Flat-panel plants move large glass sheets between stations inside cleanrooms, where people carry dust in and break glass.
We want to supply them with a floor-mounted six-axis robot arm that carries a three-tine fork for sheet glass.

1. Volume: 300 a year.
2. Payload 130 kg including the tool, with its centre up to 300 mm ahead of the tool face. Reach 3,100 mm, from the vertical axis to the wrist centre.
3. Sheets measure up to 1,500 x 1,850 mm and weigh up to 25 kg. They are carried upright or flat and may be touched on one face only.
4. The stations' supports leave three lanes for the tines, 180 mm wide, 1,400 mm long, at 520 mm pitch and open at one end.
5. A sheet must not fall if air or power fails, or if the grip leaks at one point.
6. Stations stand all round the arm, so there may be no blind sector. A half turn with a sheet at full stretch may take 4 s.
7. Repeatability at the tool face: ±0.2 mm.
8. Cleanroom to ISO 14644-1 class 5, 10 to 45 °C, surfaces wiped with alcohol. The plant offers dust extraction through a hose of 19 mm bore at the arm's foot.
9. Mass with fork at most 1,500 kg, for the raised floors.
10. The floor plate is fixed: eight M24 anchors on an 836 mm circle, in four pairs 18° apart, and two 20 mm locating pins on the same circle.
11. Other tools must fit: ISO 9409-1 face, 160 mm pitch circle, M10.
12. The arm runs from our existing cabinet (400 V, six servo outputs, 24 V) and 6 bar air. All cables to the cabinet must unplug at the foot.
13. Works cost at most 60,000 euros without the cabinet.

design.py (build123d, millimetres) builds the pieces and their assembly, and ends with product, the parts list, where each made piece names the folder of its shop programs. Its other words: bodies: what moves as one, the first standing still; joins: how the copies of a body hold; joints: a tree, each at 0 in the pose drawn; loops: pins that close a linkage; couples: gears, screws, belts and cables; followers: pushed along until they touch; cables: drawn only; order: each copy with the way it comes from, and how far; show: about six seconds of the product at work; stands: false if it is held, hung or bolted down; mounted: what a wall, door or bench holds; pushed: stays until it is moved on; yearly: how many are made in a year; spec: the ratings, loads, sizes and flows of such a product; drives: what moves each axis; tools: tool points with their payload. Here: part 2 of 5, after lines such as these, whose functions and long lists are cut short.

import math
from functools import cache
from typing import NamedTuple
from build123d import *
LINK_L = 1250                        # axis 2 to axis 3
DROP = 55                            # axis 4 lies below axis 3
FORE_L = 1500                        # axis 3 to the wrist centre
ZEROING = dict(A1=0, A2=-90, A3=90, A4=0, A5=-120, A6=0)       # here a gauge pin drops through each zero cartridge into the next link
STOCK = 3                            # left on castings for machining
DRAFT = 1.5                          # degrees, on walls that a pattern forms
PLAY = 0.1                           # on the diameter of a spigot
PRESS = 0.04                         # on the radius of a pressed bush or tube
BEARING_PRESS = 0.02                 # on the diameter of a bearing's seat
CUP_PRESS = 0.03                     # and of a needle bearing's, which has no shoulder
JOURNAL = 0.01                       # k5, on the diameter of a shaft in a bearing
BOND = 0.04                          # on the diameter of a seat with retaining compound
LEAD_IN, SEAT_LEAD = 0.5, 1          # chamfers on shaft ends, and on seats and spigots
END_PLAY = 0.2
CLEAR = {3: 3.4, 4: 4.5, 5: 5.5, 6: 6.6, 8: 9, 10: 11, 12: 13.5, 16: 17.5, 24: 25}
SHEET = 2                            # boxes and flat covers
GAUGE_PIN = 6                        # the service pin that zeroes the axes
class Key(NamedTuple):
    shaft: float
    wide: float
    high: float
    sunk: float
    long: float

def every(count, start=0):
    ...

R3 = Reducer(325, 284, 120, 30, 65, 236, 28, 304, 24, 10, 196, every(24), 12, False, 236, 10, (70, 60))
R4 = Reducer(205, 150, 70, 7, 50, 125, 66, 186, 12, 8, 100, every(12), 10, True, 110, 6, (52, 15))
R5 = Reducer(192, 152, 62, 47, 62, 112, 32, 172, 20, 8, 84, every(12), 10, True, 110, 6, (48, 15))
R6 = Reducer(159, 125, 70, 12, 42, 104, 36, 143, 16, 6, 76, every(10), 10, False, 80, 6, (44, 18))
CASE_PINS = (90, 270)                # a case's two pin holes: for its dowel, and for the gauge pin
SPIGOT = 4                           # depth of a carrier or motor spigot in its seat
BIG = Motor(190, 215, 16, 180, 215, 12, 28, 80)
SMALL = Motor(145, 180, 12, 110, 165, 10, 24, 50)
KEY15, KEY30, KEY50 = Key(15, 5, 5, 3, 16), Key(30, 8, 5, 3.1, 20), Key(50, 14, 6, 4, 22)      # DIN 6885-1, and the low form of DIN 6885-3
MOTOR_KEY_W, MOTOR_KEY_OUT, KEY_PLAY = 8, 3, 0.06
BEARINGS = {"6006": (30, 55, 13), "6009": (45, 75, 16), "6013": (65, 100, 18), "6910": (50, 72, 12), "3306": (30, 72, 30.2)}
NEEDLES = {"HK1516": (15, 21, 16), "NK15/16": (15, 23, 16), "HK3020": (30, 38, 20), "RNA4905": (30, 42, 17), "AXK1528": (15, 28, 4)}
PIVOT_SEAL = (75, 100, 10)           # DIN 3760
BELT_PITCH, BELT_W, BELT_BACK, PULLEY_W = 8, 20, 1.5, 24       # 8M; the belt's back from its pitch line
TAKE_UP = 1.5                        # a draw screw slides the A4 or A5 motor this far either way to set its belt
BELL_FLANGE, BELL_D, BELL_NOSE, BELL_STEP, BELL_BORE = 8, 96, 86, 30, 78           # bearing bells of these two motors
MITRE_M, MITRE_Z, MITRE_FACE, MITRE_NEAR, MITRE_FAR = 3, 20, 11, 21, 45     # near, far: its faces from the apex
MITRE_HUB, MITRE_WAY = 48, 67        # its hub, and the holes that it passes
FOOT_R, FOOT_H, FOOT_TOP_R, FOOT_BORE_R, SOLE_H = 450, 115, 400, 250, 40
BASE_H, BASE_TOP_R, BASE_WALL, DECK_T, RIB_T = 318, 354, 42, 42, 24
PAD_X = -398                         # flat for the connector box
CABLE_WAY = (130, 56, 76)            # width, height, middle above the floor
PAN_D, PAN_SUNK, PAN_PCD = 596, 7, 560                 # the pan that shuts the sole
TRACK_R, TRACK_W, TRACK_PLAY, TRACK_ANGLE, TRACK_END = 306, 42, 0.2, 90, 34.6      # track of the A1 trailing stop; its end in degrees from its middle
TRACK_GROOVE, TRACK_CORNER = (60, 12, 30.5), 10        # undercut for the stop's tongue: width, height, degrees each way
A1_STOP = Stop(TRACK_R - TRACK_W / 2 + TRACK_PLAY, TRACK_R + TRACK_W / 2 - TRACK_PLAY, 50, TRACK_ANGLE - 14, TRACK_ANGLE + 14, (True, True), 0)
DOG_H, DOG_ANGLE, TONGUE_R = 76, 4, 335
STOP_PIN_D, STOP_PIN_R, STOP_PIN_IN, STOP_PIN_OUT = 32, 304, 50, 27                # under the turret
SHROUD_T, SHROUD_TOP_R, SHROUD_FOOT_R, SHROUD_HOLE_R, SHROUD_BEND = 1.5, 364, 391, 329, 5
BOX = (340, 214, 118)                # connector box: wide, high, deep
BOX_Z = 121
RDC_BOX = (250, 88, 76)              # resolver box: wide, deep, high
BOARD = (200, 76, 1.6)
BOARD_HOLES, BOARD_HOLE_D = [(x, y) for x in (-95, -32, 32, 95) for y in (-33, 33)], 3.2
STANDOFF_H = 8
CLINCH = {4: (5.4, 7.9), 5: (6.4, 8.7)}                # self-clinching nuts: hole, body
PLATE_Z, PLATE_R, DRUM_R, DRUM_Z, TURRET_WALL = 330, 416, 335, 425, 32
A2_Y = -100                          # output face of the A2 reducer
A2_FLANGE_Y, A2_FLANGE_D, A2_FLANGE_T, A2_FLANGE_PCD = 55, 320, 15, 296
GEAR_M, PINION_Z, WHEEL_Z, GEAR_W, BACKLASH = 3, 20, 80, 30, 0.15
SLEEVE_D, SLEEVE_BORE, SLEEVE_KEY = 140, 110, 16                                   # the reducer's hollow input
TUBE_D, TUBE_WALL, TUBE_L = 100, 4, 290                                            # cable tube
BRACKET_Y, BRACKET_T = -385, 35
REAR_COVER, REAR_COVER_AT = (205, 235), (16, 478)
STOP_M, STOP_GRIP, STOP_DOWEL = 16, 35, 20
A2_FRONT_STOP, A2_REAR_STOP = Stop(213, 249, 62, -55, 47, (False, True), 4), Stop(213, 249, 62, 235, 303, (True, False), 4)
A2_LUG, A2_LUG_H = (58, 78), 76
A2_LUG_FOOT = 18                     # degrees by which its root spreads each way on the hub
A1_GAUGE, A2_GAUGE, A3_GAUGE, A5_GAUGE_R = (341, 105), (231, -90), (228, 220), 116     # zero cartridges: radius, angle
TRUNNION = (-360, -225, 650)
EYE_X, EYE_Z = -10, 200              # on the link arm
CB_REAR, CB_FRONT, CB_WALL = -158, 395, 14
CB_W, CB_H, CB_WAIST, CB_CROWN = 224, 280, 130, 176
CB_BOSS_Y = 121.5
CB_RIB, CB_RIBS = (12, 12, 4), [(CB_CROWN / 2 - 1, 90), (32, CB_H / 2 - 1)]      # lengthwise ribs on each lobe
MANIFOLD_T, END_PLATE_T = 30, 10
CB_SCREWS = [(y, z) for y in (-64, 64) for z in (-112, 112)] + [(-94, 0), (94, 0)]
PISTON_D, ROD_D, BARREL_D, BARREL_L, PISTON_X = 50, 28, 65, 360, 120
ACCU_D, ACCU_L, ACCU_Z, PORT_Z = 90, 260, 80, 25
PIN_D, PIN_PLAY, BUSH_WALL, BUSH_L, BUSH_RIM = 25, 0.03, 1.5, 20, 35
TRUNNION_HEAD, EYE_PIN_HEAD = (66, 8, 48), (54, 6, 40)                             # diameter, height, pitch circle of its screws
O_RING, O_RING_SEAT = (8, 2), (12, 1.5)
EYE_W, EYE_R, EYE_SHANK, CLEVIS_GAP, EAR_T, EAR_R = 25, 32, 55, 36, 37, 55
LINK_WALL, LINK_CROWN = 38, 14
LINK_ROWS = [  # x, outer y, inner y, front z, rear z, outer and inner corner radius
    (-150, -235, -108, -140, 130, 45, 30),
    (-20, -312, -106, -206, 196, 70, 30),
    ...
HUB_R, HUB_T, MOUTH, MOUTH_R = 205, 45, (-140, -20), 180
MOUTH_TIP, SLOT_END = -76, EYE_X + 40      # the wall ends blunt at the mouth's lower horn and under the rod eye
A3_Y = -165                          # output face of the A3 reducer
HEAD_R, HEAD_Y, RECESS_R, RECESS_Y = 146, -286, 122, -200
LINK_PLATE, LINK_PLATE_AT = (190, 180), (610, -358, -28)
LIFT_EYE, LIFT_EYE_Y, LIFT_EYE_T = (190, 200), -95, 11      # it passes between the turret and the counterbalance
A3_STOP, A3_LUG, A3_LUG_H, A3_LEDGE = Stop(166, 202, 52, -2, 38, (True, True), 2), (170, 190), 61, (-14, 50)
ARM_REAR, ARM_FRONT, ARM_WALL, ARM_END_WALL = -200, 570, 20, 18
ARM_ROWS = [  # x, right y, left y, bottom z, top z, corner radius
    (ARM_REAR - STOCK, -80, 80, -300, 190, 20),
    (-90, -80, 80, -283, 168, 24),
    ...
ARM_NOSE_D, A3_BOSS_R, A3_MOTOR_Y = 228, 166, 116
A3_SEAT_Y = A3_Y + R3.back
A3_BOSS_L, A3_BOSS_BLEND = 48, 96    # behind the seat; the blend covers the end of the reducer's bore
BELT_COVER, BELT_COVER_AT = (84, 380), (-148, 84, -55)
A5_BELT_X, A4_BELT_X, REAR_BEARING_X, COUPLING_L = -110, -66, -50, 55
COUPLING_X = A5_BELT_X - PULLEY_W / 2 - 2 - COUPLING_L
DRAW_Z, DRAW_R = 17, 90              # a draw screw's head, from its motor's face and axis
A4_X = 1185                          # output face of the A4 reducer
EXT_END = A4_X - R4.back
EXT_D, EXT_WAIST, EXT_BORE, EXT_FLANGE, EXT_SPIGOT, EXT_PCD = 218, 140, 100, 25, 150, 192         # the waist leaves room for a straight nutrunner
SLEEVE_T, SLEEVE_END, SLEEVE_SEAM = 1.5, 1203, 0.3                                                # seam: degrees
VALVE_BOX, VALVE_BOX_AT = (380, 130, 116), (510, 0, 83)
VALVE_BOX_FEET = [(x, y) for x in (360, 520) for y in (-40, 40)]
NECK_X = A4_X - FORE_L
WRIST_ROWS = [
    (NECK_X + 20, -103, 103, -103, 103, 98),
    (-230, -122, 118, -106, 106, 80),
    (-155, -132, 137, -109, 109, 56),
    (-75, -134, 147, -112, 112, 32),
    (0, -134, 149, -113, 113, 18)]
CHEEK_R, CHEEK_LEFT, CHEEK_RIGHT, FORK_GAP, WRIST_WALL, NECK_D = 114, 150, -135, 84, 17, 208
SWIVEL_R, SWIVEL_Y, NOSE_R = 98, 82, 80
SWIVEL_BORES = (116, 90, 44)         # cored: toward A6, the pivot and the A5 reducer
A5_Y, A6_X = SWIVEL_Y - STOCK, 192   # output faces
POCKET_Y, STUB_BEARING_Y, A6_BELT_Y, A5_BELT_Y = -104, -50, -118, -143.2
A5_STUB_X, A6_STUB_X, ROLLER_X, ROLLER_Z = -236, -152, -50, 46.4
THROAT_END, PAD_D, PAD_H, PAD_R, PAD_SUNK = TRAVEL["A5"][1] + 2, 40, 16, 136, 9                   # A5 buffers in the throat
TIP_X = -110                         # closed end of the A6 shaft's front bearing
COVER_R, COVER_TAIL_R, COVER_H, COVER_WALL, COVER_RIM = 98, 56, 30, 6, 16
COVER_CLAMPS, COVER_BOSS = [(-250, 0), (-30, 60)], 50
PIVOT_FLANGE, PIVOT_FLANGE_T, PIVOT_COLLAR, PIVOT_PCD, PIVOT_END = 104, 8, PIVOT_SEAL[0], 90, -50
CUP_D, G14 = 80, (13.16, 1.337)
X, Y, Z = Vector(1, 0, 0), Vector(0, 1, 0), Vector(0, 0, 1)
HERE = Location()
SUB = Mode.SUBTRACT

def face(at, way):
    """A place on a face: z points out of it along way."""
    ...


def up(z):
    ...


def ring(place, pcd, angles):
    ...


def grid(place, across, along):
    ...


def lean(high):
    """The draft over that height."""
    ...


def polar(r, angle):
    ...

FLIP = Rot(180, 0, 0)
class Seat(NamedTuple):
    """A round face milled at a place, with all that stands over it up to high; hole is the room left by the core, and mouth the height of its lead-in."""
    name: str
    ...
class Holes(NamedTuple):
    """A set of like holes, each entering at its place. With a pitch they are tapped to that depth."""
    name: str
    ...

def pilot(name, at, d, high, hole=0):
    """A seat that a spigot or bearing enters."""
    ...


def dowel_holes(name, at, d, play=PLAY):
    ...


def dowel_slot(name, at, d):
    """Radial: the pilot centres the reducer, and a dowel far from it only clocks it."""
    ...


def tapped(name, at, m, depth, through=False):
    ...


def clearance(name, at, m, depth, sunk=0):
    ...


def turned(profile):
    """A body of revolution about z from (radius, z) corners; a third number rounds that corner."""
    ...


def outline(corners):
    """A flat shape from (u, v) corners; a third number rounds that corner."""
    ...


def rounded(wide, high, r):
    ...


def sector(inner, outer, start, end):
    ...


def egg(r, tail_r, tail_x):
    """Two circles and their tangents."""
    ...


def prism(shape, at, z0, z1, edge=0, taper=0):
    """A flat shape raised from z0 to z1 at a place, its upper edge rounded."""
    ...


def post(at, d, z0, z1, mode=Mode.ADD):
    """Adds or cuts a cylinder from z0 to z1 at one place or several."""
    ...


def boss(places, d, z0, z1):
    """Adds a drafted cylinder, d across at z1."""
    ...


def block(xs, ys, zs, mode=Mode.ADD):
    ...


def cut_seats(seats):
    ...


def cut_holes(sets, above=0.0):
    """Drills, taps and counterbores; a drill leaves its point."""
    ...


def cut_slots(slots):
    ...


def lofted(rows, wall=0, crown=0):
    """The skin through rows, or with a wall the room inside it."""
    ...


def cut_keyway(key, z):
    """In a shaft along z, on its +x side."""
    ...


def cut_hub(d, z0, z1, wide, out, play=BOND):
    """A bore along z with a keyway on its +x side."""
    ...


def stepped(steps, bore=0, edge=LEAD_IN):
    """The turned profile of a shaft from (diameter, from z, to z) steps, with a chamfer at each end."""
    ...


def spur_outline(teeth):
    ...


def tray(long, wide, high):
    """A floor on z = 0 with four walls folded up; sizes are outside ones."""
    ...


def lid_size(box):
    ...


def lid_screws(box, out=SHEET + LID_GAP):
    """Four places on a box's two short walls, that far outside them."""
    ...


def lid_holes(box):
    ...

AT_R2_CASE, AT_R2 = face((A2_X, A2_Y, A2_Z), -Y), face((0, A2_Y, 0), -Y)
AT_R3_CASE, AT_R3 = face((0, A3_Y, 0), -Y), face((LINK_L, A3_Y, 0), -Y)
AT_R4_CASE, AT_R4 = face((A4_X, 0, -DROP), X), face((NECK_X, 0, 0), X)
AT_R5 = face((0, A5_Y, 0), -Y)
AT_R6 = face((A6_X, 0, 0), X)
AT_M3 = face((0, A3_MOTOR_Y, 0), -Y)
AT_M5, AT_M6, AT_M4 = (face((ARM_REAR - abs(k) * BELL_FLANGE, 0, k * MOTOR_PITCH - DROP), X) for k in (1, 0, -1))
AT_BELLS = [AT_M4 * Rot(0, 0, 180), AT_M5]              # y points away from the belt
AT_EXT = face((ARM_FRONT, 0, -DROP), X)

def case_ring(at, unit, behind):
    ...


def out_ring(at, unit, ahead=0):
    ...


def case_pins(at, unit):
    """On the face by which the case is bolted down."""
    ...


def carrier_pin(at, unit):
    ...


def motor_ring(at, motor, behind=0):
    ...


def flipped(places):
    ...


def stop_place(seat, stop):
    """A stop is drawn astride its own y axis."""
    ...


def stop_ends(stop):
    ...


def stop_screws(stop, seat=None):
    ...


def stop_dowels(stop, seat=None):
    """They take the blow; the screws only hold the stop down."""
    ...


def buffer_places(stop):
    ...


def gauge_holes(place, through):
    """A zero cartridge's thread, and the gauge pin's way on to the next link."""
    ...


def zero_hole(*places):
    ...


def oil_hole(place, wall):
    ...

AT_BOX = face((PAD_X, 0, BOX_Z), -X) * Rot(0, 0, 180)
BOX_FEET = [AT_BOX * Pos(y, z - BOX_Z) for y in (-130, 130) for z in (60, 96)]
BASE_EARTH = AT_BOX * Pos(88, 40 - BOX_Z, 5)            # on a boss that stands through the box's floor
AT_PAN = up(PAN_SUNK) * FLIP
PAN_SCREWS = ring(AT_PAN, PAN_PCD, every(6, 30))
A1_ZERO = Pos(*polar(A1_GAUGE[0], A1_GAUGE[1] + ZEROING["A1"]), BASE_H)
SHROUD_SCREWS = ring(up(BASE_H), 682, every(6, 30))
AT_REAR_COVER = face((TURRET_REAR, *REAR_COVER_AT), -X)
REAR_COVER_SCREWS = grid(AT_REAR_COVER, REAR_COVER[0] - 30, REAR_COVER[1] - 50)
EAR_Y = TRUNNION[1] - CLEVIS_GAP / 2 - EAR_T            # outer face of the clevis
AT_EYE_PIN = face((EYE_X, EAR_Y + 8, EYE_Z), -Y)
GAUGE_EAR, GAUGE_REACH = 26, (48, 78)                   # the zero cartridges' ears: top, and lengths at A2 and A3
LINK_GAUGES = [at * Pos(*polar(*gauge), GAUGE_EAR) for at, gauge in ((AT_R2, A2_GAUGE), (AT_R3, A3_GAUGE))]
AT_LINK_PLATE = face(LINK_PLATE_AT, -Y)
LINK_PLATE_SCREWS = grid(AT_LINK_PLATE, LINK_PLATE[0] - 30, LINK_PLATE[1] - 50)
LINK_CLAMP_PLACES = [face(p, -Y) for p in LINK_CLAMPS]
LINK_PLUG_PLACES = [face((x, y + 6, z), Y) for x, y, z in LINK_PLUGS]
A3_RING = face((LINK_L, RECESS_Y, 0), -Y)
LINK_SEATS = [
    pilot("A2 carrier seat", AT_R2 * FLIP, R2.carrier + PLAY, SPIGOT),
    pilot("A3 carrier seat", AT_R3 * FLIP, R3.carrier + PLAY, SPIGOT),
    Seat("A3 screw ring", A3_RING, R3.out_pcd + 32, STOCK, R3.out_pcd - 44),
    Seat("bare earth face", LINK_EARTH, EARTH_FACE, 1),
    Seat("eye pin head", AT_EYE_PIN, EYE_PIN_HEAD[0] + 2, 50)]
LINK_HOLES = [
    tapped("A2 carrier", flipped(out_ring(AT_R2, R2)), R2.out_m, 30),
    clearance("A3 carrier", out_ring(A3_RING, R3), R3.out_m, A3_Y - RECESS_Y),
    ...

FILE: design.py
@cache
def link_casting():
    side, a2, a3 = face((0, 0, 0), -Y), AT_R2, AT_R3
    ear = outline([(EYE_X - EAR_R, 110), (EYE_X - EAR_R, EYE_Z + EAR_R, EAR_R - 1), (60, EYE_Z + EAR_R, 90), (170, 140), (150, 110)])
    (first, last), foot, top = A2_LUG, HUB_R - 25, A2_FRONT_STOP.outer - 2
    lug_root = outline([polar(foot, first - A2_LUG_FOOT), polar(top, first + 1), polar(top, last - 1), polar(foot, last + A2_LUG_FOOT), polar(foot, (first + last) / 2)])
    with BuildPart() as clevis:
        add(prism(ear, side, -EAR_Y - 2 * EAR_T - CLEVIS_GAP, -EAR_Y, edge=10))
    with BuildPart() as room:
        add(lofted(LINK_ROWS, LINK_WALL, LINK_CROWN))
        block((LINK_L - HEAD_R - 6, LINK_L + 10), (-400, 0), (-200, 200), SUB)
        post(a2, 2 * HUB_R, -20, HUB_T, SUB)
    with BuildPart() as part:
        add(lofted(LINK_ROWS, crown=LINK_CROWN))
        add(clevis.part)
        add(prism(rounded(*LINK_PLATE, 14), AT_LINK_PLATE, -26, 0))
        post(LINK_CLAMP_PLACES[::2], 40, -24, 0)
        post(LINK_PLUG_PLACES, 54, -20, 0)
        add(room.part, mode=SUB)
        post(a2 * Pos(*MOUTH), 2 * MOUTH_R, HUB_T - 10, 400, SUB)
        block((-300, MOUTH[0] + 20), (-400, A2_Y - 2), (-300, 300), SUB)
        block((-300, MOUTH_TIP), (-400, A2_Y - 2), (-300, 0), SUB)
        add(turned([(0, -SPIGOT), (HUB_R - 40, -SPIGOT), (HUB_R, 2, 8), (HUB_R, HUB_T + 22, 10), (HUB_R - 28, HUB_T + 22, 8), (HUB_R - 36, HUB_T + 1, 8), (0, HUB_T + 1)]).moved(a2))
        add(prism(outline([(-220, 100), (SLOT_END, 100), (SLOT_END, EYE_Z - 25), (240, 285), (240, 330), (-220, 330)]),
                  side, -TRUNNION[1] - CLEVIS_GAP / 2, -TRUNNION[1] + CLEVIS_GAP / 2), mode=SUB)
        add(prism(sector(A2_FRONT_STOP.inner + 1, A2_FRONT_STOP.outer, *A2_LUG), a2, -A2_LUG_H, 76))
        add(prism(lug_root, a2, 4, 74))
        post(a2 * Rot(0, 0, sum(A2_LUG) / 2) * face((HUB_R - 14, 0, 40), X), 30, 0, 70, SUB)       # the lug's root is cored out
        for place, reach in zip(LINK_GAUGES, GAUGE_REACH):
            post(place, 30, -reach, 0)
            add(prism(rounded(24, 46, 0), place * Pos(0, 23), -22, -2))
        x, z = LIFT_EYE
        add(prism(outline([(x - 45, 90), (x - 28, z + 28, 24), (x + 28, z + 28, 24), (x + 45, 90)]), side, -LIFT_EYE_Y, LIFT_EYE_T - LIFT_EYE_Y))
        add(prism(outline([(x - 40, 96), (x - 30, 156), (x + 30, 140), (x + 40, 96)]), side, 100, 140))
        post(side * Pos(x, z), 24, 90, 112, SUB)
        add(turned([(0, -SPIGOT), (HEAD_R, -SPIGOT, 5), (HEAD_R, A3_Y - HEAD_Y, 12), (0, A3_Y - HEAD_Y)]).moved(a3))
        add(turned([(0, 0), (72, 0, 4), (76, STOCK), (RECESS_R - 3, STOCK, 4), (RECESS_R, 110), (0, 110)]).moved(A3_RING), mode=SUB)
        add(prism(sector(A3_STOP.inner + 1, A3_STOP.outer, *A3_LUG), a3, -A3_LUG_H, 18))
        add(prism(rounded(54, 84, 26), face((LINK_L - RECESS_R, -238, 0), -X), -30, 60), mode=SUB)        # the harness leaves here
        post(AT_EYE_PIN, PIN_D + 12, 8 - 2 * EAR_T - CLEVIS_GAP - 14, 8 - 2 * EAR_T - CLEVIS_GAP, SUB)
        post([AT_LINK_PLATE], 90, -60, 5, SUB)          # core prints
        post(LINK_PLUG_PLACES, 32, -58, 5, SUB)
    return part.part


def make_link_arm():
    with BuildPart() as part:
        add(link_casting())
        cut_seats(LINK_SEATS)
        cut_holes(LINK_HOLES)
    return part.part


# ================================================================ counterbalance housing
CB_ENDS = [face((CB_FRONT, 0, 0), X), face((CB_REAR, 0, 0), -X)]
CB_BOSSES = [face((0, k * CB_BOSS_Y, 0), Y * k) for k in (-1, 1)]
CB_SEATS = [
    *(Seat("end face", p, 330, STOCK, 130) for p in CB_ENDS),
    *(Seat("trunnion face", p, 80, STOCK) for p in CB_BOSSES),
    *(pilot("bush bore", p * up(-BUSH_L - 6), PIN_D + 2 * BUSH_WALL, BUSH_L + 6) for p in CB_BOSSES)]
CB_HOLES = [tapped("end plates", [p * Pos(y, z) for p in CB_ENDS for y, z in CB_SCREWS], 10, 24)]


def cb_section(wall=0):
    """A wider middle round the cylinder between two lobes round the accumulators."""
    quarter = [(CB_W / 2 - wall, CB_WAIST / 2 - 14 - wall / 2, 16), (CB_CROWN / 2 - wall, CB_WAIST / 2 + 6 - wall / 2, 12), (CB_CROWN / 2 - wall, CB_H / 2 - wall, 42 - wall)]
    half = quarter + [(-y, z, r) for y, z, r in quarter[::-1]]
    return outline(half + [(-y, -z, r) for y, z, r in half])


@cache
def cb_casting():
    along = face((0, 0, 0), X)
    with BuildPart() as part:
        add(prism(cb_section(), along, CB_REAR - STOCK, CB_FRONT + STOCK))
        add(prism(rounded(CB_CROWN + 8, CB_H + 8, 46), along, -22, 22))
        add([prism(rounded(*CB_RIB), along * Pos(i * y, j * z), CB_REAR + 12, CB_FRONT - 12) for y, z in CB_RIBS for i in (-1, 1) for j in (-1, 1)])
        add(prism(cb_section(CB_WALL), along, CB_REAR - 10, CB_FRONT + 10), mode=SUB)
        post([p * Pos(y, z) for p in CB_ENDS for y, z in CB_SCREWS], 28, -38, STOCK)
        post(CB_BOSSES, 72, -38, STOCK)
    return part.part


def make_counterbalance_housing():
    with BuildPart() as part:
        add(cb_casting())
        cut_seats(CB_SEATS)
        cut_holes(CB_HOLES)
    return part.part


# ================================================================ arm housing and extension
A3_SEAT = face((0, A3_SEAT_Y, 0), -Y)
A3_STOP_SCREWS = stop_screws(A3_STOP, A3_SEAT)
A3_STOP_DOWELS = stop_dowels(A3_STOP, A3_SEAT)
MOTOR_FACES = [AT_M4 * up(BELL_FLANGE), AT_M6, AT_M5 * up(BELL_FLANGE)]
DRAW_SCREWS = [p * face((0, DRAW_R, DRAW_Z), Y) for p in AT_BELLS]
AT_BELT_COVER = face(BELT_COVER_AT, Y)
BELT_COVER_SCREWS = [AT_BELT_COVER * Pos(x, z) for x in (-31, 31) for z in (-175, 0, 175)]
AT_VALVE_BOX = Pos(VALVE_BOX_AT)
VALVE_BOX_SCREWS = [Pos(x, y, VALVE_BOX_AT[2]) for x, y in VALVE_BOX_FEET]
AT_REAR_BEARING = face((REAR_BEARING_X, 0, -DROP), X)
A3_ZERO = A3_SEAT * Pos(*polar(A3_GAUGE[0], A3_GAUGE[1] + ZEROING["A3"]), STOCK)
EXT_SCREWS = ring(AT_EXT, EXT_PCD, every(12, 15))
ARM_SEATS = [
    Seat("A3 case seat", A3_SEAT, 2 * A3_STOP.outer + 10, STOCK, R3.pilot - 10),
    pilot("A3 case pilot", A3_SEAT * up(R3.back - R3.length - 1), R3.pilot + PLAY, R3.length - R3.back + 1, R3.pilot - 10),
    Seat("A3 motor face", AT_M3 * FLIP, 280, STOCK, 70),
    pilot("A3 motor pilot", AT_M3 * up(SPIGOT + 1) * FLIP, BIG.spigot + PLAY, SPIGOT + 1, 70),
    *(Seat("wrist motor face", p * FLIP, 250, STOCK, SMALL.spigot - 10) for p in MOTOR_FACES),
    pilot("A6 motor pilot", AT_M6 * up(ARM_END_WALL + 2) * FLIP, SMALL.spigot + PLAY, ARM_END_WALL + 2, SMALL.spigot - 10),
    pilot("rear bearing seat", AT_REAR_BEARING * up(BEARINGS["6910"][2] + 1) * FLIP, BEARINGS["6910"][1] - BEARING_PRESS, BEARINGS["6910"][2] + 1, 60),
    Seat("front face", AT_EXT, ARM_NOSE_D + 10, STOCK, EXT_SPIGOT - 10),
    pilot("front pilot", AT_EXT * up(-32), EXT_SPIGOT + PLAY, 32, EXT_SPIGOT - 10)]
ARM_SLOTS = [dowel_slot("A3 case dowel", case_pins(AT_R3_CASE, R3)[0], R3.dowel)]
ARM_HOLES = [
    tapped("A3 case", case_ring(AT_R3_CASE, R3, R3.back), R3.case_m, 23),
    tapped("A3 stop", A3_STOP_SCREWS, STOP_M, 34),
    dowel_holes("stop dowel", A3_STOP_DOWELS, STOP_DOWEL, -BEARING_PRESS),
    tapped("A3 motor", motor_ring(AT_M3, BIG), BIG.m, 30),
    tapped("A6 motor", motor_ring(AT_M6, SMALL), SMALL.m, 22),
    tapped("sliding motors", [p for at in AT_BELLS for p in motor_ring(at, SMALL, -BELL_FLANGE)], 8, 21),
    clearance("draw screws", DRAW_SCREWS, 6, DRAW_R - BELL_D / 2),
    tapped("extension", EXT_SCREWS, 10, 23),
    tapped("belt cover", BELT_COVER_SCREWS, 5, 12),
    tapped("valve box", VALVE_BOX_SCREWS, 8, 16),
    zero_hole(A3_ZERO)]


@cache
def arm_casting():
    ledge = prism(sector(A3_BOSS_R - 20, A3_STOP.outer + 2, *A3_LEDGE), A3_SEAT, -48, STOCK)
    with BuildPart() as room:
        add(lofted(ARM_ROWS, ARM_WALL))
        block((ARM_REAR - 20, ARM_REAR + ARM_END_WALL), (-150, 150), (-350, 250), SUB)
        block((ARM_FRONT - 30, ARM_FRONT), (-150, 150), (-350, 250), SUB)
        post(A3_SEAT, 2 * A3_BOSS_R - 2, -38, 0, SUB)
        add(ledge, mode=SUB)
        block((REAR_BEARING_X, REAR_BEARING_X + 18), (-42.5, 100), (-DROP - 52, -DROP + 52), SUB)       # web for the rear bearing
        post(AT_M4, BELL_NOSE + 2 * (TAKE_UP + STOCK), BELL_STEP, A4_BELT_X - ARM_REAR + PULLEY_W)
    with BuildPart() as part:
        add(lofted(ARM_ROWS))
        post(AT_EXT, ARM_NOSE_D, -40, STOCK)
        add(turned([(0, STOCK), (A3_BOSS_R, STOCK), (A3_BOSS_R, -A3_BOSS_L, 5), (A3_BOSS_R - 40, -A3_BOSS_BLEND), (0, -A3_BOSS_BLEND)]).moved(A3_SEAT))
        add(ledge)
        add(prism(rounded(BIG.square + 4, BIG.square + 4, 20), AT_M3, -STOCK, 46))
        add(prism(rounded(*BELT_COVER, 10), AT_BELT_COVER, -12, 0))
        add(turned([(0, -12), (50, -12), (46, 5, 2), (38, 5, 2), (36, 1), (0, 1)]).moved(face((400, 108, -DROP), Y)))
        post(VALVE_BOX_SCREWS, 26, -47, 0)
        post(A3_ZERO, 28, -22, 0)
        post(DRAW_SCREWS, 16, -12, 0)
        add(room.part, mode=SUB)
        post(A3_SEAT, R3.pilot - 2 * STOCK, R3.back - R3.length - 1, 10, SUB)
        post(AT_M3, 80, -10, 40, SUB)
        post(AT_M3, 168, 24, 60, SUB)
        post(MOTOR_FACES, SMALL.spigot - 2 * STOCK, -10, ARM_END_WALL + 2, SUB)
        post(AT_REAR_BEARING, 64, -5, 25, SUB)
        post(AT_EXT, EXT_SPIGOT - 2 * STOCK, -45, 10, SUB)
        add(prism(rounded(44, BELT_COVER[1] - 60, 16), AT_BELT_COVER, -30, 5), mode=SUB)
    return part.part


def make_arm_housing():
    with BuildPart() as part:
        add(arm_casting())
        cut_seats(ARM_SEATS)
        cut_slots(ARM_SLOTS)
        cut_holes(ARM_HOLES)
    return part.part


EXT_L, EXT_COLLAR = EXT_END - ARM_FRONT, 5
SLEEVE_SCREWS = [Rot(0, 0, a) * face((EXT_D / 2, 0, z), X) for a in (60, -60, 120, -120) for z in (EXT_FLANGE / 2, EXT_L - EXT_FLANGE / 2)]
EXT_DOWEL, EXT_GAUGE = case_pins(up(EXT_L + R4.back), R4)
EXT_GAUGE *= up(-EXT_FLANGE) * FLIP                     # reached with a sleeve half off
EXT_HOLES = [
    dowel_holes("case dowel", [EXT_DOWEL], R4.dowel),
    *gauge_holes(EXT_GAUGE, EXT_FLANGE),
    clearance("arm housing", ring(FLIP, EXT_PCD, every(12, 15)), 10, EXT_FLANGE),
    clearance("A4 case", case_ring(up(EXT_L), R4, 0), R4.case_m, EXT_FLANGE),
    tapped("sleeve", SLEEVE_SCREWS, 5, 11)]


def extension_profile(stock=0):
    """Turned faces carry the stock, and with it the draft; the waist and the bore stay as cast."""
    r, waist, bore, spigot, pilot = EXT_D / 2 + stock, EXT_WAIST / 2, EXT_BORE / 2, EXT_SPIGOT / 2 + stock, (R4.pilot + PLAY) / 2 - stock
    near, far, deep, root, rim = EXT_FLANGE + EXT_COLLAR, EXT_L - EXT_FLANGE - EXT_COLLAR, EXT_L - 22 + stock, waist + 3.4, stock / 2
    backs = [[(r, z + k * (EXT_COLLAR - rim))] if stock else [(r, z + k * EXT_COLLAR), (root, z + k * EXT_COLLAR), (root, z)] for z, k in ((near, -1), (far, 1))]
    return [(bore, -10 - stock), (spigot, -10 - rim), (spigot, -stock - rim), (r, -rim), *backs[0], (waist, near, 3), (waist, far, 3), *backs[1][::-1], (r, EXT_L + rim),
            (pilot, EXT_L + stock + rim), (pilot, deep), (bore, deep)]


def make_arm_extension():
    with BuildPart() as part:
        add(turned(extension_profile()))
        cut_holes(EXT_HOLES, above=1)
    return part.part


# ================================================================ wrist castings
AT_COVER = face((0, CHEEK_RIGHT, 0), -Y)
COVER_SCREWS = [AT_COVER * Pos(x, k * z) for k in (-1, 1) for x, z in ((62, 65), (-30, 86), (-125, 69), (-215, 52.5))] + [AT_COVER * Pos(A5_STUB_X - 48, 0)]
STUBS = [face((x, 0, 0), -Y) for x in (A5_STUB_X, A6_STUB_X)]
ROLLER_SEATS = [face((ROLLER_X, A6_BELT_Y + PULLEY_W / 2, k * ROLLER_Z), -Y) * Rot(0, 0, 90 * k) for k in (-1, 1)]      # A5, A6; x points away from the belt
AT_PIVOT = face((0, POCKET_Y + PIVOT_FLANGE_T, 0), -Y)
PIVOT_SCREWS = ring(AT_PIVOT, PIVOT_PCD, every(6))
A5_SEAT = AT_R5 * up(-R5.front) * FLIP
WRIST_GAUGE, WRIST_OIL = Rot(0, ZEROING["A5"], 0) * face((A5_GAUGE_R, CHEEK_LEFT - 2, 0), Y), face((-250, 0, -108), -Z)
A5_PADS = [Rot(0, k * THROAT_END, 0) * face((PAD_R, 0, -k * (NOSE_R + 4 + PAD_SUNK)), Z * k) for k in (-1, 1)]
AT_OVAL = face((-135, 146, 0), Y)
WRIST_FILLER = AT_OVAL * Pos(-4, 0)
STUB_BORE, STUB_BEARING_W = BEARINGS["3306"][1:]
CLIP_GROOVE = (75, 2.65)                                # DIN 472, 72 x 2.5
WRIST_SEATS = [
    pilot("A4 carrier seat", AT_R4 * FLIP, R4.carrier + PLAY, SPIGOT, 56),
    Seat("A5 case seat", A5_SEAT, R5.d + 2, CHEEK_LEFT + 2 - A5_Y - R5.front, R5.pilot - 10),
    pilot("A5 case pilot", face((0, FORK_GAP - 1, 0), Y), R5.pilot + PLAY, A5_Y + R5.front - FORK_GAP + 1, R5.pilot - 10),
    Seat("pivot flange seat", AT_PIVOT, PIVOT_FLANGE + 1, PIVOT_FLANGE_T + 1, PIVOT_COLLAR - 10),
    Seat("pivot bore", face((0, 1 - FORK_GAP, 0), -Y), PIVOT_COLLAR + PLAY / 2, 14, PIVOT_COLLAR - 10, 1 - FORK_GAP - AT_PIVOT.position.Y),
    *(pilot("stub bearing seat", p * up(-STUB_BEARING_Y), STUB_BORE - BEARING_PRESS, STUB_BEARING_Y - POCKET_Y, 60) for p in STUBS),
    pilot("neck bearing seat", AT_R4 * up(STUB_BEARING_W) * FLIP, STUB_BORE - BEARING_PRESS, STUB_BEARING_W, 60),
    *(Seat("tensioner seat", p, 28, STOCK) for p in ROLLER_SEATS)]
WRIST_SLOTS = [dowel_slot("A5 case dowel", case_pins(AT_R5, R5)[0] * FLIP, R5.dowel)]
WRIST_HOLES = [
    tapped("A4 carrier", flipped(out_ring(AT_R4, R4)), R4.out_m, 21),
    tapped("A5 case", flipped(case_ring(AT_R5, R5, R5.front)), R5.case_m, 20),
    tapped("pivot", PIVOT_SCREWS, 5, 12, through=True),
    tapped("tensioners", ROLLER_SEATS, 8, 14),
    tapped("cover", COVER_SCREWS, 6, 14),
    dowel_holes("carrier dowel", [carrier_pin(AT_R4, R4) * FLIP], R4.dowel),
    Holes("tip bearing", [face((-SWIVEL_R - 4, 0, 0), X)], NEEDLES["HK1516"][1] - CUP_PRESS, 29, reamed=True),
    zero_hole(*flipped(ring(AT_R4 * up(-SPIGOT), R4.case_pcd, [CASE_PINS[1] - ZEROING["A4"]]))),
    *gauge_holes(WRIST_GAUGE, CHEEK_LEFT - FORK_GAP),
    oil_hole(WRIST_FILLER, 24),
    oil_hole(WRIST_OIL, 24)]


def throat(wall=0):
    """What the swivel housing sweeps between the cheeks."""
    end, gap, r = THROAT_END, FORK_GAP + wall, NOSE_R + 4 + wall
    with BuildPart() as part:
        post(face((0, 0, 0), Y), 2 * (SWIVEL_R + 4 + wall), -gap, gap)
        add(prism(outline([(0, 0), polar(400, -end), (400, -330), (400, 330), polar(400, end)]), face((0, 0, 0), -Y), -gap, gap))
        for way in (-1, 1):
            add(prism(rounded(2 * gap, 2 * r, r - 12), Rot(0, way * end, 0) * face((0, 0, 0), X), 0, 400))
    return part.part


@cache
def wrist_casting():
    with BuildPart() as room:
        add(lofted(WRIST_ROWS, WRIST_WALL))
        add(throat(14), mode=SUB)
        post(face((0, 0, 0), Y), 2 * CHEEK_R + 30, -200, 200, SUB)
        block((NECK_X, NECK_X + 28), (-150, 150), (-150, 150), SUB)
        block((NECK_X, 0), (-200, POCKET_Y + 18), (-150, 150), SUB)
        post(STUBS, STUB_BORE + 24, -STUB_BEARING_Y - 6, 120, SUB)
        post(AT_R4, STUB_BORE + 14, 0, STUB_BEARING_W + 5, SUB)
        post(A5_PADS, PAD_D + 12, -10, 5, SUB)
    with BuildPart() as part:
        add(lofted(WRIST_ROWS))
        add(turned([(0, -SPIGOT), (NECK_D / 2, -SPIGOT), (NECK_D / 2 + 2, 34, 20), (NECK_D / 2 - 10, 50), (0, 50)]).moved(AT_R4))
        add(turned([(0, CHEEK_RIGHT + 1), (CHEEK_R, CHEEK_RIGHT + 1, 15), (CHEEK_R, CHEEK_LEFT, 14), (0, CHEEK_LEFT)]).moved(face((0, 0, 0), Y)))
        add(prism(egg(COVER_R, COVER_TAIL_R, A5_STUB_X), AT_COVER, -60, STOCK))
        post(WRIST_OIL, 34, -16, 0)
        post(WRIST_GAUGE, 28, -40, 0)
        add(prism(rounded(40, 62, 18), AT_OVAL, -22, 0, edge=3))
        add(throat(), mode=SUB)
        add(room.part, mode=SUB)
        add(prism(egg(COVER_R - COVER_RIM - 4, COVER_TAIL_R - COVER_RIM, A5_STUB_X), AT_COVER, CHEEK_RIGHT - POCKET_Y, 10), mode=SUB)
        post(ROLLER_SEATS, 22, -4, STOCK)
        post(STUBS, MITRE_WAY, 16, 120, SUB)
        post(A5_PADS, PAD_D + 3, 0, 20, SUB)
        post(AT_PIVOT, PIVOT_COLLAR - 2 * STOCK, -20, 20, SUB)
        post(A5_SEAT, R5.pilot - 2 * STOCK, -60, 30, SUB)
        post(A5_SEAT, R5.d - 2 * STOCK, STOCK, 40, SUB)
        post(AT_R4, MITRE_WAY, -10, 40, SUB)
    return part.part


def make_wrist_body():
    with BuildPart() as part:
        add(wrist_casting())
        add(prism(rounded(700, 300, 0), AT_COVER, 0, 10), mode=SUB)
        cut_seats(WRIST_SEATS)
        post(STUBS, CLIP_GROOVE[0], STUB_BEARING_W - STUB_BEARING_Y, STUB_BEARING_W - STUB_BEARING_Y + CLIP_GROOVE[1], SUB)
        cut_slots(WRIST_SLOTS)
        cut_holes(WRIST_HOLES)
    return part.part


A6_SEAT = AT_R6 * up(-R6.back)
AT_PIVOT_SEAL = face((0, -SWIVEL_Y, 0), Y)
AT_SWIVEL_BEARING = AT_PIVOT_SEAL * up(PIVOT_SEAL[2])
SWIVEL_OIL = face((-SWIVEL_R + 3, 0, 0), -X)
SWIVEL_SEATS = [
    pilot("A5 carrier seat", AT_R5 * FLIP, R5.carrier + PLAY, STOCK, 36),
    pilot("seat of the pivot bearing and seal", AT_SWIVEL_BEARING * up(BEARINGS["6013"][2]) * FLIP, BEARINGS["6013"][1] - BEARING_PRESS, BEARINGS["6013"][2] + PIVOT_SEAL[2], 84),
    Seat("A6 case seat", A6_SEAT, 2 * NOSE_R + 10, STOCK, 110),
    pilot("A6 case pilot", AT_R6 * up(-R6.length - 2), R6.pilot + PLAY, R6.length - R6.back + 2, 110),
    Seat("oil plug seat", SWIVEL_OIL, 26, 6)]
SWIVEL_HOLES = [
    tapped("A5 carrier", flipped(out_ring(AT_R5, R5)), R5.out_m, 19),
    tapped("A6 case", case_ring(AT_R6, R6, R6.back), R6.case_m, 18),
    dowel_holes("reducer dowels", [carrier_pin(AT_R5, R5) * FLIP, case_pins(AT_R6, R6)[0]], R5.dowel),
    zero_hole(face((A5_GAUGE_R, NOSE_R, 0), Y)),
    oil_hole(SWIVEL_OIL, 18)]


@cache
def swivel_casting():
    across, along, nose = face((0, 0, 0), Y), face((0, 0, 0), X), A6_X - R6.back + STOCK
    with BuildPart() as part:
        add(turned([(0, -SWIVEL_Y), (SWIVEL_R - lean(SWIVEL_Y), -SWIVEL_Y, 30), (SWIVEL_R, 0), (SWIVEL_R - lean(SWIVEL_Y), SWIVEL_Y, 30), (0, SWIVEL_Y)]).moved(across))
        add(turned([(0, 0), (NOSE_R, 0), (NOSE_R, nose - 1.2), (SWIVEL_BORES[0] / 2, nose), (0, nose)]).moved(along))
        add(turned([(0, -48), (SWIVEL_R - 20, -48, 20), (SWIVEL_R - 20, 51, 20), (0, 51)]).moved(across), mode=SUB)
        post(along, SWIVEL_BORES[0], 58, 200, SUB)
        post(across, SWIVEL_BORES[1], -100, 0, SUB)
        post(across, SWIVEL_BORES[2], 0, 100, SUB)
    return part.part


def make_swivel_housing():
    with BuildPart() as part:
        add(swivel_casting())
        cut_seats(SWIVEL_SEATS)
        cut_holes(SWIVEL_HOLES)
    return part.part


COVER_CLAMP_PLACES = [Pos(x, z, COVER_H + 8) for x, z in COVER_CLAMPS]
COVER_SEAT_H = 16
COVER_SCREW_PLACES = [AT_COVER.inverse() * p * up(COVER_SEAT_H) for p in COVER_SCREWS]

COVER_SEATS = [Seat("screw seat", p, 13, COVER_H - COVER_SEAT_H + 1) for p in COVER_SCREW_PLACES]
COVER_HOLES = [clearance("cover screws", COVER_SCREW_PLACES, 6, COVER_SEAT_H), tapped("conduit clamps", COVER_CLAMP_PLACES, 10, COVER_WALL + 8, through=True)]


@cache
def cover_casting():
    with BuildPart() as part:
        add(prism(egg(COVER_R, COVER_TAIL_R, A5_STUB_X), HERE, -STOCK, COVER_H, edge=14, taper=DRAFT))
        boss(COVER_CLAMP_PLACES, 30, -12, 0)
        boss(COVER_SCREW_PLACES, 18, -COVER_SEAT_H - STOCK, COVER_H - COVER_SEAT_H - 1)
        add(turned([(0, COVER_H - 2), (COVER_BOSS / 2 + 2, COVER_H - 2), (COVER_BOSS / 2 - 1, COVER_H + 1.5), (0, COVER_H + 1.5)]))
        add(prism(egg(COVER_R - COVER_RIM - 4, COVER_TAIL_R - COVER_RIM, A5_STUB_X), HERE, -STOCK, COVER_H - COVER_WALL, edge=4, taper=DRAFT), mode=SUB)
    return part.part


def make_wrist_cover():
    with BuildPart() as part:
        add(cover_casting())
        block((-400, 200), (-150, 150), (-10, 0), SUB)
        cut_seats(COVER_SEATS)
        cut_holes(COVER_HOLES)
    return part.part


# ================================================================ turned and cut pieces of the main axes
SHROUD_INSIDE = [(SHROUD_HOLE_R, BASE_H), (SHROUD_TOP_R, BASE_H), (SHROUD_FOOT_R, FOOT_H + 1)]
SHROUD_HOLES = [clearance("rim screws", [p * up(SHROUD_T) for p in SHROUD_SCREWS], 6, SHROUD_T), Holes("gauge pin", [A1_ZERO * up(SHROUD_T)], GAUGE_PIN + 3, SHROUD_T)]


def make_base_shroud():
    hole, knee, foot = SHROUD_INSIDE
    slope = math.atan2(foot[0] - knee[0], knee[1] - foot[1])
    with BuildPart() as part:
        add(turned([hole, (*knee, SHROUD_BEND), foot, (foot[0] + SHROUD_T * math.cos(slope), foot[1] + SHROUD_T * math.sin(slope)),
                    (knee[0] + SHROUD_T * math.tan(math.pi / 4 - slope / 2), knee[1] + SHROUD_T, SHROUD_BEND + SHROUD_T), (hole[0], hole[1] + SHROUD_T)]))
        cut_holes(SHROUD_HOLES)
    return part.part


BARB_Z = STOCK - TURRET_WALL - 0.2   # a barb catches under the turret's floor
CABLE_TUBE = stepped([(TUBE_D - 1, -TUBE_L, BARB_Z - 6), (TUBE_D + 1, BARB_Z - 2, BARB_Z), (TUBE_D + 2 * PRESS, BARB_Z, 0), (TUBE_D + 8, 0, 5)], TUBE_D - 2 * TUBE_WALL)


def make_cable_tube():
    return turned(CABLE_TUBE)


PINION_W, PINION_BORE, HUB_KEY_OUT = GEAR_W + 10, BIG.shaft + BOND, 3.3


def make_a1_pinion():
    with BuildPart() as part:
        add(prism(spur_outline(PINION_Z), HERE, 0, PINION_W))
        cut_hub(PINION_BORE, 0, PINION_W, MOTOR_KEY_W, HUB_KEY_OUT, 0)
    return part.part


def make_a1_centre_gear():
    with BuildPart() as part:
        add(prism(spur_outline(WHEEL_Z), HERE, 0, GEAR_W))
        cut_hub(SLEEVE_D, 0, GEAR_W, SLEEVE_KEY, HUB_KEY_OUT, 0)
    return part.part


MOTOR_FLANGE = stepped([(A2_FLANGE_D, 0, A2_FLANGE_T)], BIG.spigot + PLAY)
MOTOR_FLANGE_SCREWS = ring(up(A2_FLANGE_T), A2_FLANGE_PCD, every(8, 22.5))
MOTOR_FLANGE_HOLES = [clearance("turret", MOTOR_FLANGE_SCREWS, 10, A2_FLANGE_T), tapped("motor", ring(up(A2_FLANGE_T), BIG.pcd, every(4, 45)), BIG.m, A2_FLANGE_T, through=True)]


def make_a2_motor_flange():
    with BuildPart() as part:
        add(turned(MOTOR_FLANGE))
        cut_holes(MOTOR_FLANGE_HOLES)
    return part.part


A2_ZERO = stop_place(HERE, A2_FRONT_STOP).inverse() * Pos(*polar(A2_GAUGE[0], A2_GAUGE[1] - ZEROING["A2"]), A2_FRONT_STOP.high)


def buffer_holes(stop):
    return [tapped("buffers", buffer_places(stop), 8, 15)]


def stop_holes(stop):
    return [clearance("stop screws", [p * up(stop.high) for p in stop_screws(stop)], STOP_M, stop.high, stop.high - STOP_GRIP),
            Holes("dowels", [p * up(stop.high) for p in stop_dowels(stop)], STOP_DOWEL + PLAY, stop.high, reamed=True),
            *buffer_holes(stop), *[zero_hole(A2_ZERO)] * (stop is A2_FRONT_STOP)]


def stop_arc(stop):
    with BuildPart() as part:
        add(prism(sector(stop.inner, stop.outer, *stop_ends(stop)), HERE, 0, stop.high))
        cut_holes(stop_holes(stop))
    return part.part


def make_a2_front_stop():
    return stop_arc(A2_FRONT_STOP)


def make_a2_rear_stop():
    return stop_arc(A2_REAR_STOP)


def make_a3_stop():
    return stop_arc(A3_STOP)


# Tongue, body and dog: inner and outer radius, two angles, height.
TRAILING_TIERS = [(A1_STOP.inner, TONGUE_R, *stop_ends(A1_STOP), TRACK_GROOVE[1] - TRACK_PLAY), (A1_STOP.inner, A1_STOP.outer, *stop_ends(A1_STOP), A1_STOP.high),
                  (A1_STOP.inner, A1_STOP.outer, 90 - DOG_ANGLE, 90 + DOG_ANGLE, DOG_H)]


def make_a1_trailing_stop():
    """The turret's pin takes it along by its dog until a buffer meets the base, so that A1 has more than a turn. Its tongue keeps it down."""
    with BuildPart() as part:
        add([prism(sector(*arc), HERE, 0, high) for *arc, high in TRAILING_TIERS])
        cut_holes(buffer_holes(A1_STOP))
    return part.part


STOP_PIN = stepped([(STOP_PIN_D + PRESS, 0, STOP_PIN_IN + STOP_PIN_OUT)], edge=SEAT_LEAD)


def make_a1_stop_pin():
    return turned(STOP_PIN)


CARTRIDGE_HEX, PORT_HEX, PORT_BORE = 17, 24, 10
ZERO_CARTRIDGE = stepped([(12, -10, -3), (9.5, -3, 0), (19, 0, 6), (14, 6, 18)], edge=1.2)
CARTRIDGE_BORE = [Holes("gauge pin", [up(ZERO_CARTRIDGE[-1][1])], GAUGE_PIN, ZERO_CARTRIDGE[-1][1] - ZERO_CARTRIDGE[0][1], reamed=True)]
EXTRACTION_PORT = stepped([(16, -12, -3), (13.5, -3, 0), (27, 0, 8), (19, 8, 40)], PORT_BORE, edge=1.2)


def from_hexagon(profile, across):
    with BuildPart() as part:
        hexagon(across, profile[0][1], profile[-1][1])
        add(turned(profile), mode=Mode.INTERSECT)
    return part.part


def make_zero_cartridge():
    with BuildPart() as part:
        add(from_hexagon(ZERO_CARTRIDGE, CARTRIDGE_HEX))
        cut_holes(CARTRIDGE_BORE)
    return part.part


def make_extraction_port():
    return from_hexagon(EXTRACTION_PORT, PORT_HEX)


# ================================================================ counterbalance
TRUNNION_PIN_L, EYE_PIN_L = BRACKET_T + BUSH_L + 5, 2 * EAR_T + CLEVIS_GAP - 10


def pin_profile(long, head):
    return stepped([(PIN_D - PIN_PLAY, -long, 0), (head[0], 0, head[1])], edge=1)


def pin_holes(head, m):
    return [clearance("head screws", ring(up(head[1]), head[2], every(2)), m, head[1])]


def headed_pin(long, head, m):
    with BuildPart() as part:
        add(turned(pin_profile(long, head)))
        cut_holes(pin_holes(head, m))
    return part.part


def make_trunnion_pin():
    return headed_pin(TRUNNION_PIN_L, TRUNNION_HEAD, 6)


def make_eye_pin():
    return headed_pin(EYE_PIN_L, EYE_PIN_HEAD, 5)


CB_PLATE = (CB_W + 4, CB_H + 4, 72)
CYLINDER_SCREWS = [(y, z) for y in (-34, 34) for z in (-20, 20)]
AT_RELIEF = Pos(-62, 42) * FLIP      # the relief valve stands behind the manifold, in the housing; a cross gallery feeds it
MANIFOLD_PLUGS = [face((0, k * CB_PLATE[1] / 2, MANIFOLD_T / 2), Y * k) for k in (-1, 1)] + [face((-CB_PLATE[0] / 2, AT_RELIEF.position.Y, MANIFOLD_T / 2), -X)]
AT_GAUGE, AT_FILLER = (Pos(0, k * (ACCU_Z + 26), MANIFOLD_T) for k in (-1, 1))       # the oil is filled, bled and let down at the highest point
MANIFOLD_BORE = ROD_D + 2
MANIFOLD_HOLES = [
    clearance("housing", [Pos(y, z, MANIFOLD_T) for y, z in CB_SCREWS], 10, MANIFOLD_T),
    clearance("cylinder", [Pos(y, z, MANIFOLD_T) for y, z in CYLINDER_SCREWS], 8, MANIFOLD_T),
    Holes("oil gallery", MANIFOLD_PLUGS, 12.5, CB_PLATE[1] / 2 - PORT_Z + 2),
    Holes("gallery plugs", MANIFOLD_PLUGS, 16, 14, 1.5),
    Holes("accumulators", [Pos(0, k * ACCU_Z) * FLIP for k in (-1, 1)], 18, 13, 1.5),
    Holes("cylinder ports", [Pos(0, k * PORT_Z) * FLIP for k in (-1, 1)], 6, MANIFOLD_T / 2, sunk=O_RING_SEAT),
    Holes("gauge, filling coupling and relief valve", [AT_GAUGE, AT_FILLER, AT_RELIEF], G14[0], MANIFOLD_T / 2, G14[1], through=True)]


def make_counterbalance_manifold():
    with BuildPart() as part:
        add(prism(rounded(*CB_PLATE), HERE, 0, MANIFOLD_T))
        post(HERE, MANIFOLD_BORE, 0, MANIFOLD_T, SUB)
        cut_holes(MANIFOLD_HOLES)
    return part.part


def cut_through(holes, reach):
    """Cuts (places, a diameter or a window's sizes), that far each way."""
    for at, d in holes:
        if isinstance(d, tuple):
            add([prism(rounded(*d), p, -reach, reach) for p in at], mode=SUB)
        else:
            post(at, d, -reach, reach, SUB)


def flat(size, thick, holes):
    with BuildPart() as part:
        add(prism(rounded(*size), HERE, 0, thick))
        cut_through(holes, 2 * thick)
    return part.part


def on(frame, places):
    """The same places, seen from that frame."""
    return [frame.inverse() * p for p in places]


END_PLATE_CUT = CB_PLATE, END_PLATE_T, [([Pos(y, z) for y, z in CB_SCREWS], CLEAR[10])]


def make_counterbalance_end_plate():
    return flat(*END_PLATE_CUT)


# ================================================================ flat covers and boxes
TURRET_COVER_CUT = (*REAR_COVER, 8), SHEET, [(on(AT_REAR_COVER, REAR_COVER_SCREWS), CLEAR[6])]
BELT_COVER_CUT = (*BELT_COVER, 10), SHEET, [(on(AT_BELT_COVER, BELT_COVER_SCREWS), CLEAR[5])]
LINK_PLATE_CUT = (*LINK_PLATE, 14), SHEET, [(on(AT_LINK_PLATE, LINK_PLATE_SCREWS), CLEAR[5]), (on(AT_LINK_PLATE, LINK_CLAMP_PLACES[1:2]), CLEAR[10])]


def make_turret_cover():
    return flat(*TURRET_COVER_CUT)


def make_base_pan():
    with BuildPart() as part:
        post(HERE, PAN_D, 0, SHEET)
        post(on(AT_PAN, PAN_SCREWS), CLEAR[6], 0, SHEET, SUB)
    return part.part


def make_belt_cover():
    return flat(*BELT_COVER_CUT)


def make_link_plate():
    return flat(*LINK_PLATE_CUT)


SLEEVE_L = SLEEVE_END - ARM_FRONT


def make_sleeve_half():
    with BuildPart() as part:
        add(prism(sector(EXT_D / 2, EXT_D / 2 + SLEEVE_T, SLEEVE_SEAM - 90, 90 - SLEEVE_SEAM), HERE, 1, SLEEVE_L))
        post(SLEEVE_SCREWS[:4], CLEAR[5], -3, 3, SUB)
    return part.part


AT_RDC_BOX = Pos(PAD_X - RDC_BOX[1] / 2 - 6, 0, BOX_Z + BOX[1] / 2) * Rot(0, 0, 90)
RDC_FEET = [Pos(x, y) for x in (-80, 50) for y in (-22, 22)]
RDC_WAY, RDC_WAY_D = Pos(98, 0), 32
AT_BOARD = Pos(-18, 0, STANDOFF_H)
STANDOFFS = [AT_BOARD * Pos(x, y, -STANDOFF_H) for x, y in BOARD_HOLES]
STANDOFF_D = 4.2
HEAVY_PLUGS = [Pos(x, 0) * FLIP for x in (105, -105)]                    # on the connector panel
DATA_PLUG = Pos(0, -60) * FLIP
HEAVY_SCREWS, HEAVY_WINDOW = (32, 130), (35, 108, 3)                     # size 24 B
DATA_SCREWS, DATA_WINDOW = (29.4, 29.4), 29                              # VG 95234, shell 20
WAY_Z = 56
VALVE_BOX_WAYS = [face((-VALVE_BOX[0] / 2, 21, WAY_Z), -X), face((-120, -VALVE_BOX[1] / 2, WAY_Z), -Y), face((VALVE_BOX[0] / 2, -26, WAY_Z), X)]
*LEAD_WAYS, LEAD_CLAMP = (face((x, VALVE_BOX[1] / 2, WAY_Z), Y) for x in (70, 125, -150))
GROMMET_HOLE, LEAD_HOLE = 54, 40
AT_VALVES = Pos(100, -30, SHEET)
VALVE_SCREWS = [AT_VALVES * Pos(x, 0) for x in (-60, 60)]
AT_COUPLER, COUPLER = Pos(-70, 22, SHEET), (80, 50, 76)                  # where the harness is plugged to the forearm's leads
COUPLER_SCREWS = [AT_COUPLER * Pos(k * (COUPLER[0] / 2 + 10), 0) for k in (-1, 1)]
BOX_STUD, PANEL_STUD, VALVE_STUD, STUD_M = Pos(70, 40), Pos(-30, 75), Pos(-172, 0), 6      # earth studs

BOX_WAYS = [Pos(y, CABLE_WAY[2] - BOX_Z, SHEET) for y in (-34, 34)]

# Holes that the laser cuts in the flat, and holes that are drilled after bending.
BOX_CUT = [(on(AT_BOX, BOX_FEET), CLEAR[8]), (on(AT_BOX, [BASE_EARTH * up(-4)]), 28), (on(AT_BOX, [AT_RDC_BOX * RDC_WAY]), RDC_WAY_D), (BOX_WAYS, GROMMET_HOLE)]
BOX_NUTS = Holes("clinch nuts", lid_screws(BOX, 0) + on(AT_BOX, [AT_RDC_BOX * p for p in RDC_FEET]), CLINCH[5][0], SHEET + 1)
PANEL_CUT = [lid_holes(BOX), (HEAVY_PLUGS, HEAVY_WINDOW), ([DATA_PLUG], DATA_WINDOW)]
PANEL_NUTS = Holes("clinch nuts", [q for p in HEAVY_PLUGS for q in grid(p, *HEAVY_SCREWS)] + grid(DATA_PLUG, *DATA_SCREWS), CLINCH[4][0], SHEET + 1)
RDC_CUT = [(RDC_FEET, CLEAR[5]), ([RDC_WAY], RDC_WAY_D), (STANDOFFS, STANDOFF_D)]
RDC_NUTS = Holes("clinch nuts", lid_screws(RDC_BOX, 0), CLINCH[5][0], SHEET + 1)
VALVE_CUT = [(on(AT_VALVE_BOX, VALVE_BOX_SCREWS), CLEAR[8]), (VALVE_BOX_WAYS, GROMMET_HOLE), (LEAD_WAYS, LEAD_HOLE), ([LEAD_CLAMP], CLEAR[10])]
VALVE_NUTS = Holes("clinch nuts", lid_screws(VALVE_BOX, 0) + VALVE_SCREWS + COUPLER_SCREWS, CLINCH[5][0], SHEET + 1)


def stud_hole(place):
    return Holes("earth stud", [place * FLIP], STUD_M, SHEET + 1)


def box_piece(size, cut, holes=()):
    with BuildPart() as part:
        add(tray(*size))
        cut_through(cut, SHEET + 1)
        cut_holes(holes)
    return part.part


def make_connector_box():
    return box_piece(BOX, BOX_CUT, [BOX_NUTS, stud_hole(BOX_STUD)])


def make_connector_panel():
    return box_piece(lid_size(BOX), PANEL_CUT, [PANEL_NUTS, stud_hole(PANEL_STUD)])


def make_resolver_box():
    return box_piece(RDC_BOX, RDC_CUT, [RDC_NUTS])


def make_resolver_box_lid():
    return box_piece(lid_size(RDC_BOX), [lid_holes(RDC_BOX)])


def make_valve_box():
    return box_piece(VALVE_BOX, VALVE_CUT, [VALVE_NUTS, stud_hole(VALVE_STUD)])


def make_valve_box_lid():
    return box_piece(lid_size(VALVE_BOX), [lid_holes(VALVE_BOX)])


def make_resolver_board():
    return flat((*BOARD[:2], 0), BOARD[2], [([Pos(x, y) for x, y in BOARD_HOLES], BOARD_HOLE_D)])


# ================================================================ wrist shafts
class Shaft(NamedTuple):
    """Ground bar or tube along z with a keyway at each of two places. seats: the needle bearings in a tube's two ends; hard: needles run on it."""
    key: Key
    bore: float
    start: float
    end: float
    keys: tuple
    seats: tuple = (None, None)
    hard: bool = False


# Two steady bearings in each long tube part the shaft inside it into spans of 480 at most, which whirl above 7000 rpm;
# the three shafts together whirl at 4500 rpm, and run at 3070 at most.
MITRE_MID = MITRE_FAR - 11
STEADIES, STEADY_GAP = (340, 810), 0.2                  # along the tubes; on the diameter, for retaining compound
THRUST_X = FORE_L + A6_STUB_X - MITRE_FAR - NEEDLES["AXK1528"][2]
A4_TUBE = Shaft(KEY50, NEEDLES["HK3020"][1], A5_BELT_X + PULLEY_W / 2 + 2, A4_X - 40, (A4_BELT_X, A4_X - 55), ("RNA4905", None))
A5_TUBE = Shaft(KEY30, NEEDLES["HK1516"][1] + STEADY_GAP, A5_BELT_X - PULLEY_W / 2, THRUST_X - END_PLAY / 2, (A5_BELT_X, FORE_L + A5_STUB_X - MITRE_MID), (None, "NK15/16"), True)
A6_SHAFT = Shaft(KEY15, 0, ARM_REAR + SMALL.shaft_l + 2, FORE_L + TIP_X - 1 - END_PLAY, (COUPLING_X + COUPLING_L - 11, FORE_L + A6_STUB_X - MITRE_MID), hard=True)
CROSS_TUBE = Shaft(KEY30, 20, MITRE_NEAR, PULLEY_W / 2 - A6_BELT_Y, (MITRE_MID, -A6_BELT_Y), ("HK1516", "HK1516"))
CROSS_SHAFT = Shaft(KEY15, 0, -125, PULLEY_W / 2 - A5_BELT_Y, (-112, -A5_BELT_Y), hard=True)


def ground_d(size):
    """The tubes carry ball bearings, the bars only run in needles."""
    return size.key.shaft + JOURNAL * bool(size.bore)


def holding_holes(size):
    """Cross holes, where it is hardly bent, by which a shaft too long for the mill is screwed to the router's table."""
    places = [face((size.key.shaft / 2, 0, z), X) for z in (size.keys[0] + 120, size.keys[1] - 180)]
    return [Holes("holding screws", places, CLEAR[4], size.key.shaft + 1)] if size.end - size.start > 1270 else []


def needle_seats(size):
    """Diameter, from and to."""
    return [(NEEDLES[name][1] - CUP_PRESS, *sorted((end, end + k * NEEDLES[name][2]))) for name, end, k in zip(size.seats, (size.start, size.end), (1, -1)) if name]


def seat_drills(size):
    """Their points are the grinding wheel's relief."""
    return [Holes("needle bearing seat", [up(z1) if z1 == size.end else up(z0) * FLIP], round(d) - 0.5, z1 - z0) for d, z0, z1 in needle_seats(size)]


def shaft_profile(size):
    return stepped([(ground_d(size), size.start, size.end)], size.bore, 0.3)


def shaft(size):
    with BuildPart() as part:
        add(turned(shaft_profile(size)))
        for seat in needle_seats(size):
            post(HERE, *seat, SUB)
        for z in size.keys:
            cut_keyway(size.key, z)
        cut_holes(holding_holes(size) + seat_drills(size))
    return part.part


def make_a4_tube():
    return shaft(A4_TUBE)


def make_a5_tube():
    return shaft(A5_TUBE)


def make_a6_shaft():
    return shaft(A6_SHAFT)


def make_a6_cross_tube():
    return shaft(CROSS_TUBE)


def make_a5_cross_shaft():
    return shaft(CROSS_SHAFT)


def stub_profile(belt_y):
    collar, pulley = STUB_BEARING_W - STUB_BEARING_Y, -belt_y - PULLEY_W / 2
    return stepped([(KEY30.shaft + JOURNAL, MITRE_NEAR, collar), (38, collar, pulley), (KEY30.shaft, pulley, pulley + PULLEY_W)])


def stub(belt_y):
    with BuildPart() as part:
        add(turned(stub_profile(belt_y)))
        for z in (MITRE_MID, -belt_y):
            cut_keyway(KEY30, z)
    return part.part


def make_a5_stub_shaft():
    return stub(A5_BELT_Y)


def make_a6_stub_shaft():
    return stub(A6_BELT_Y)
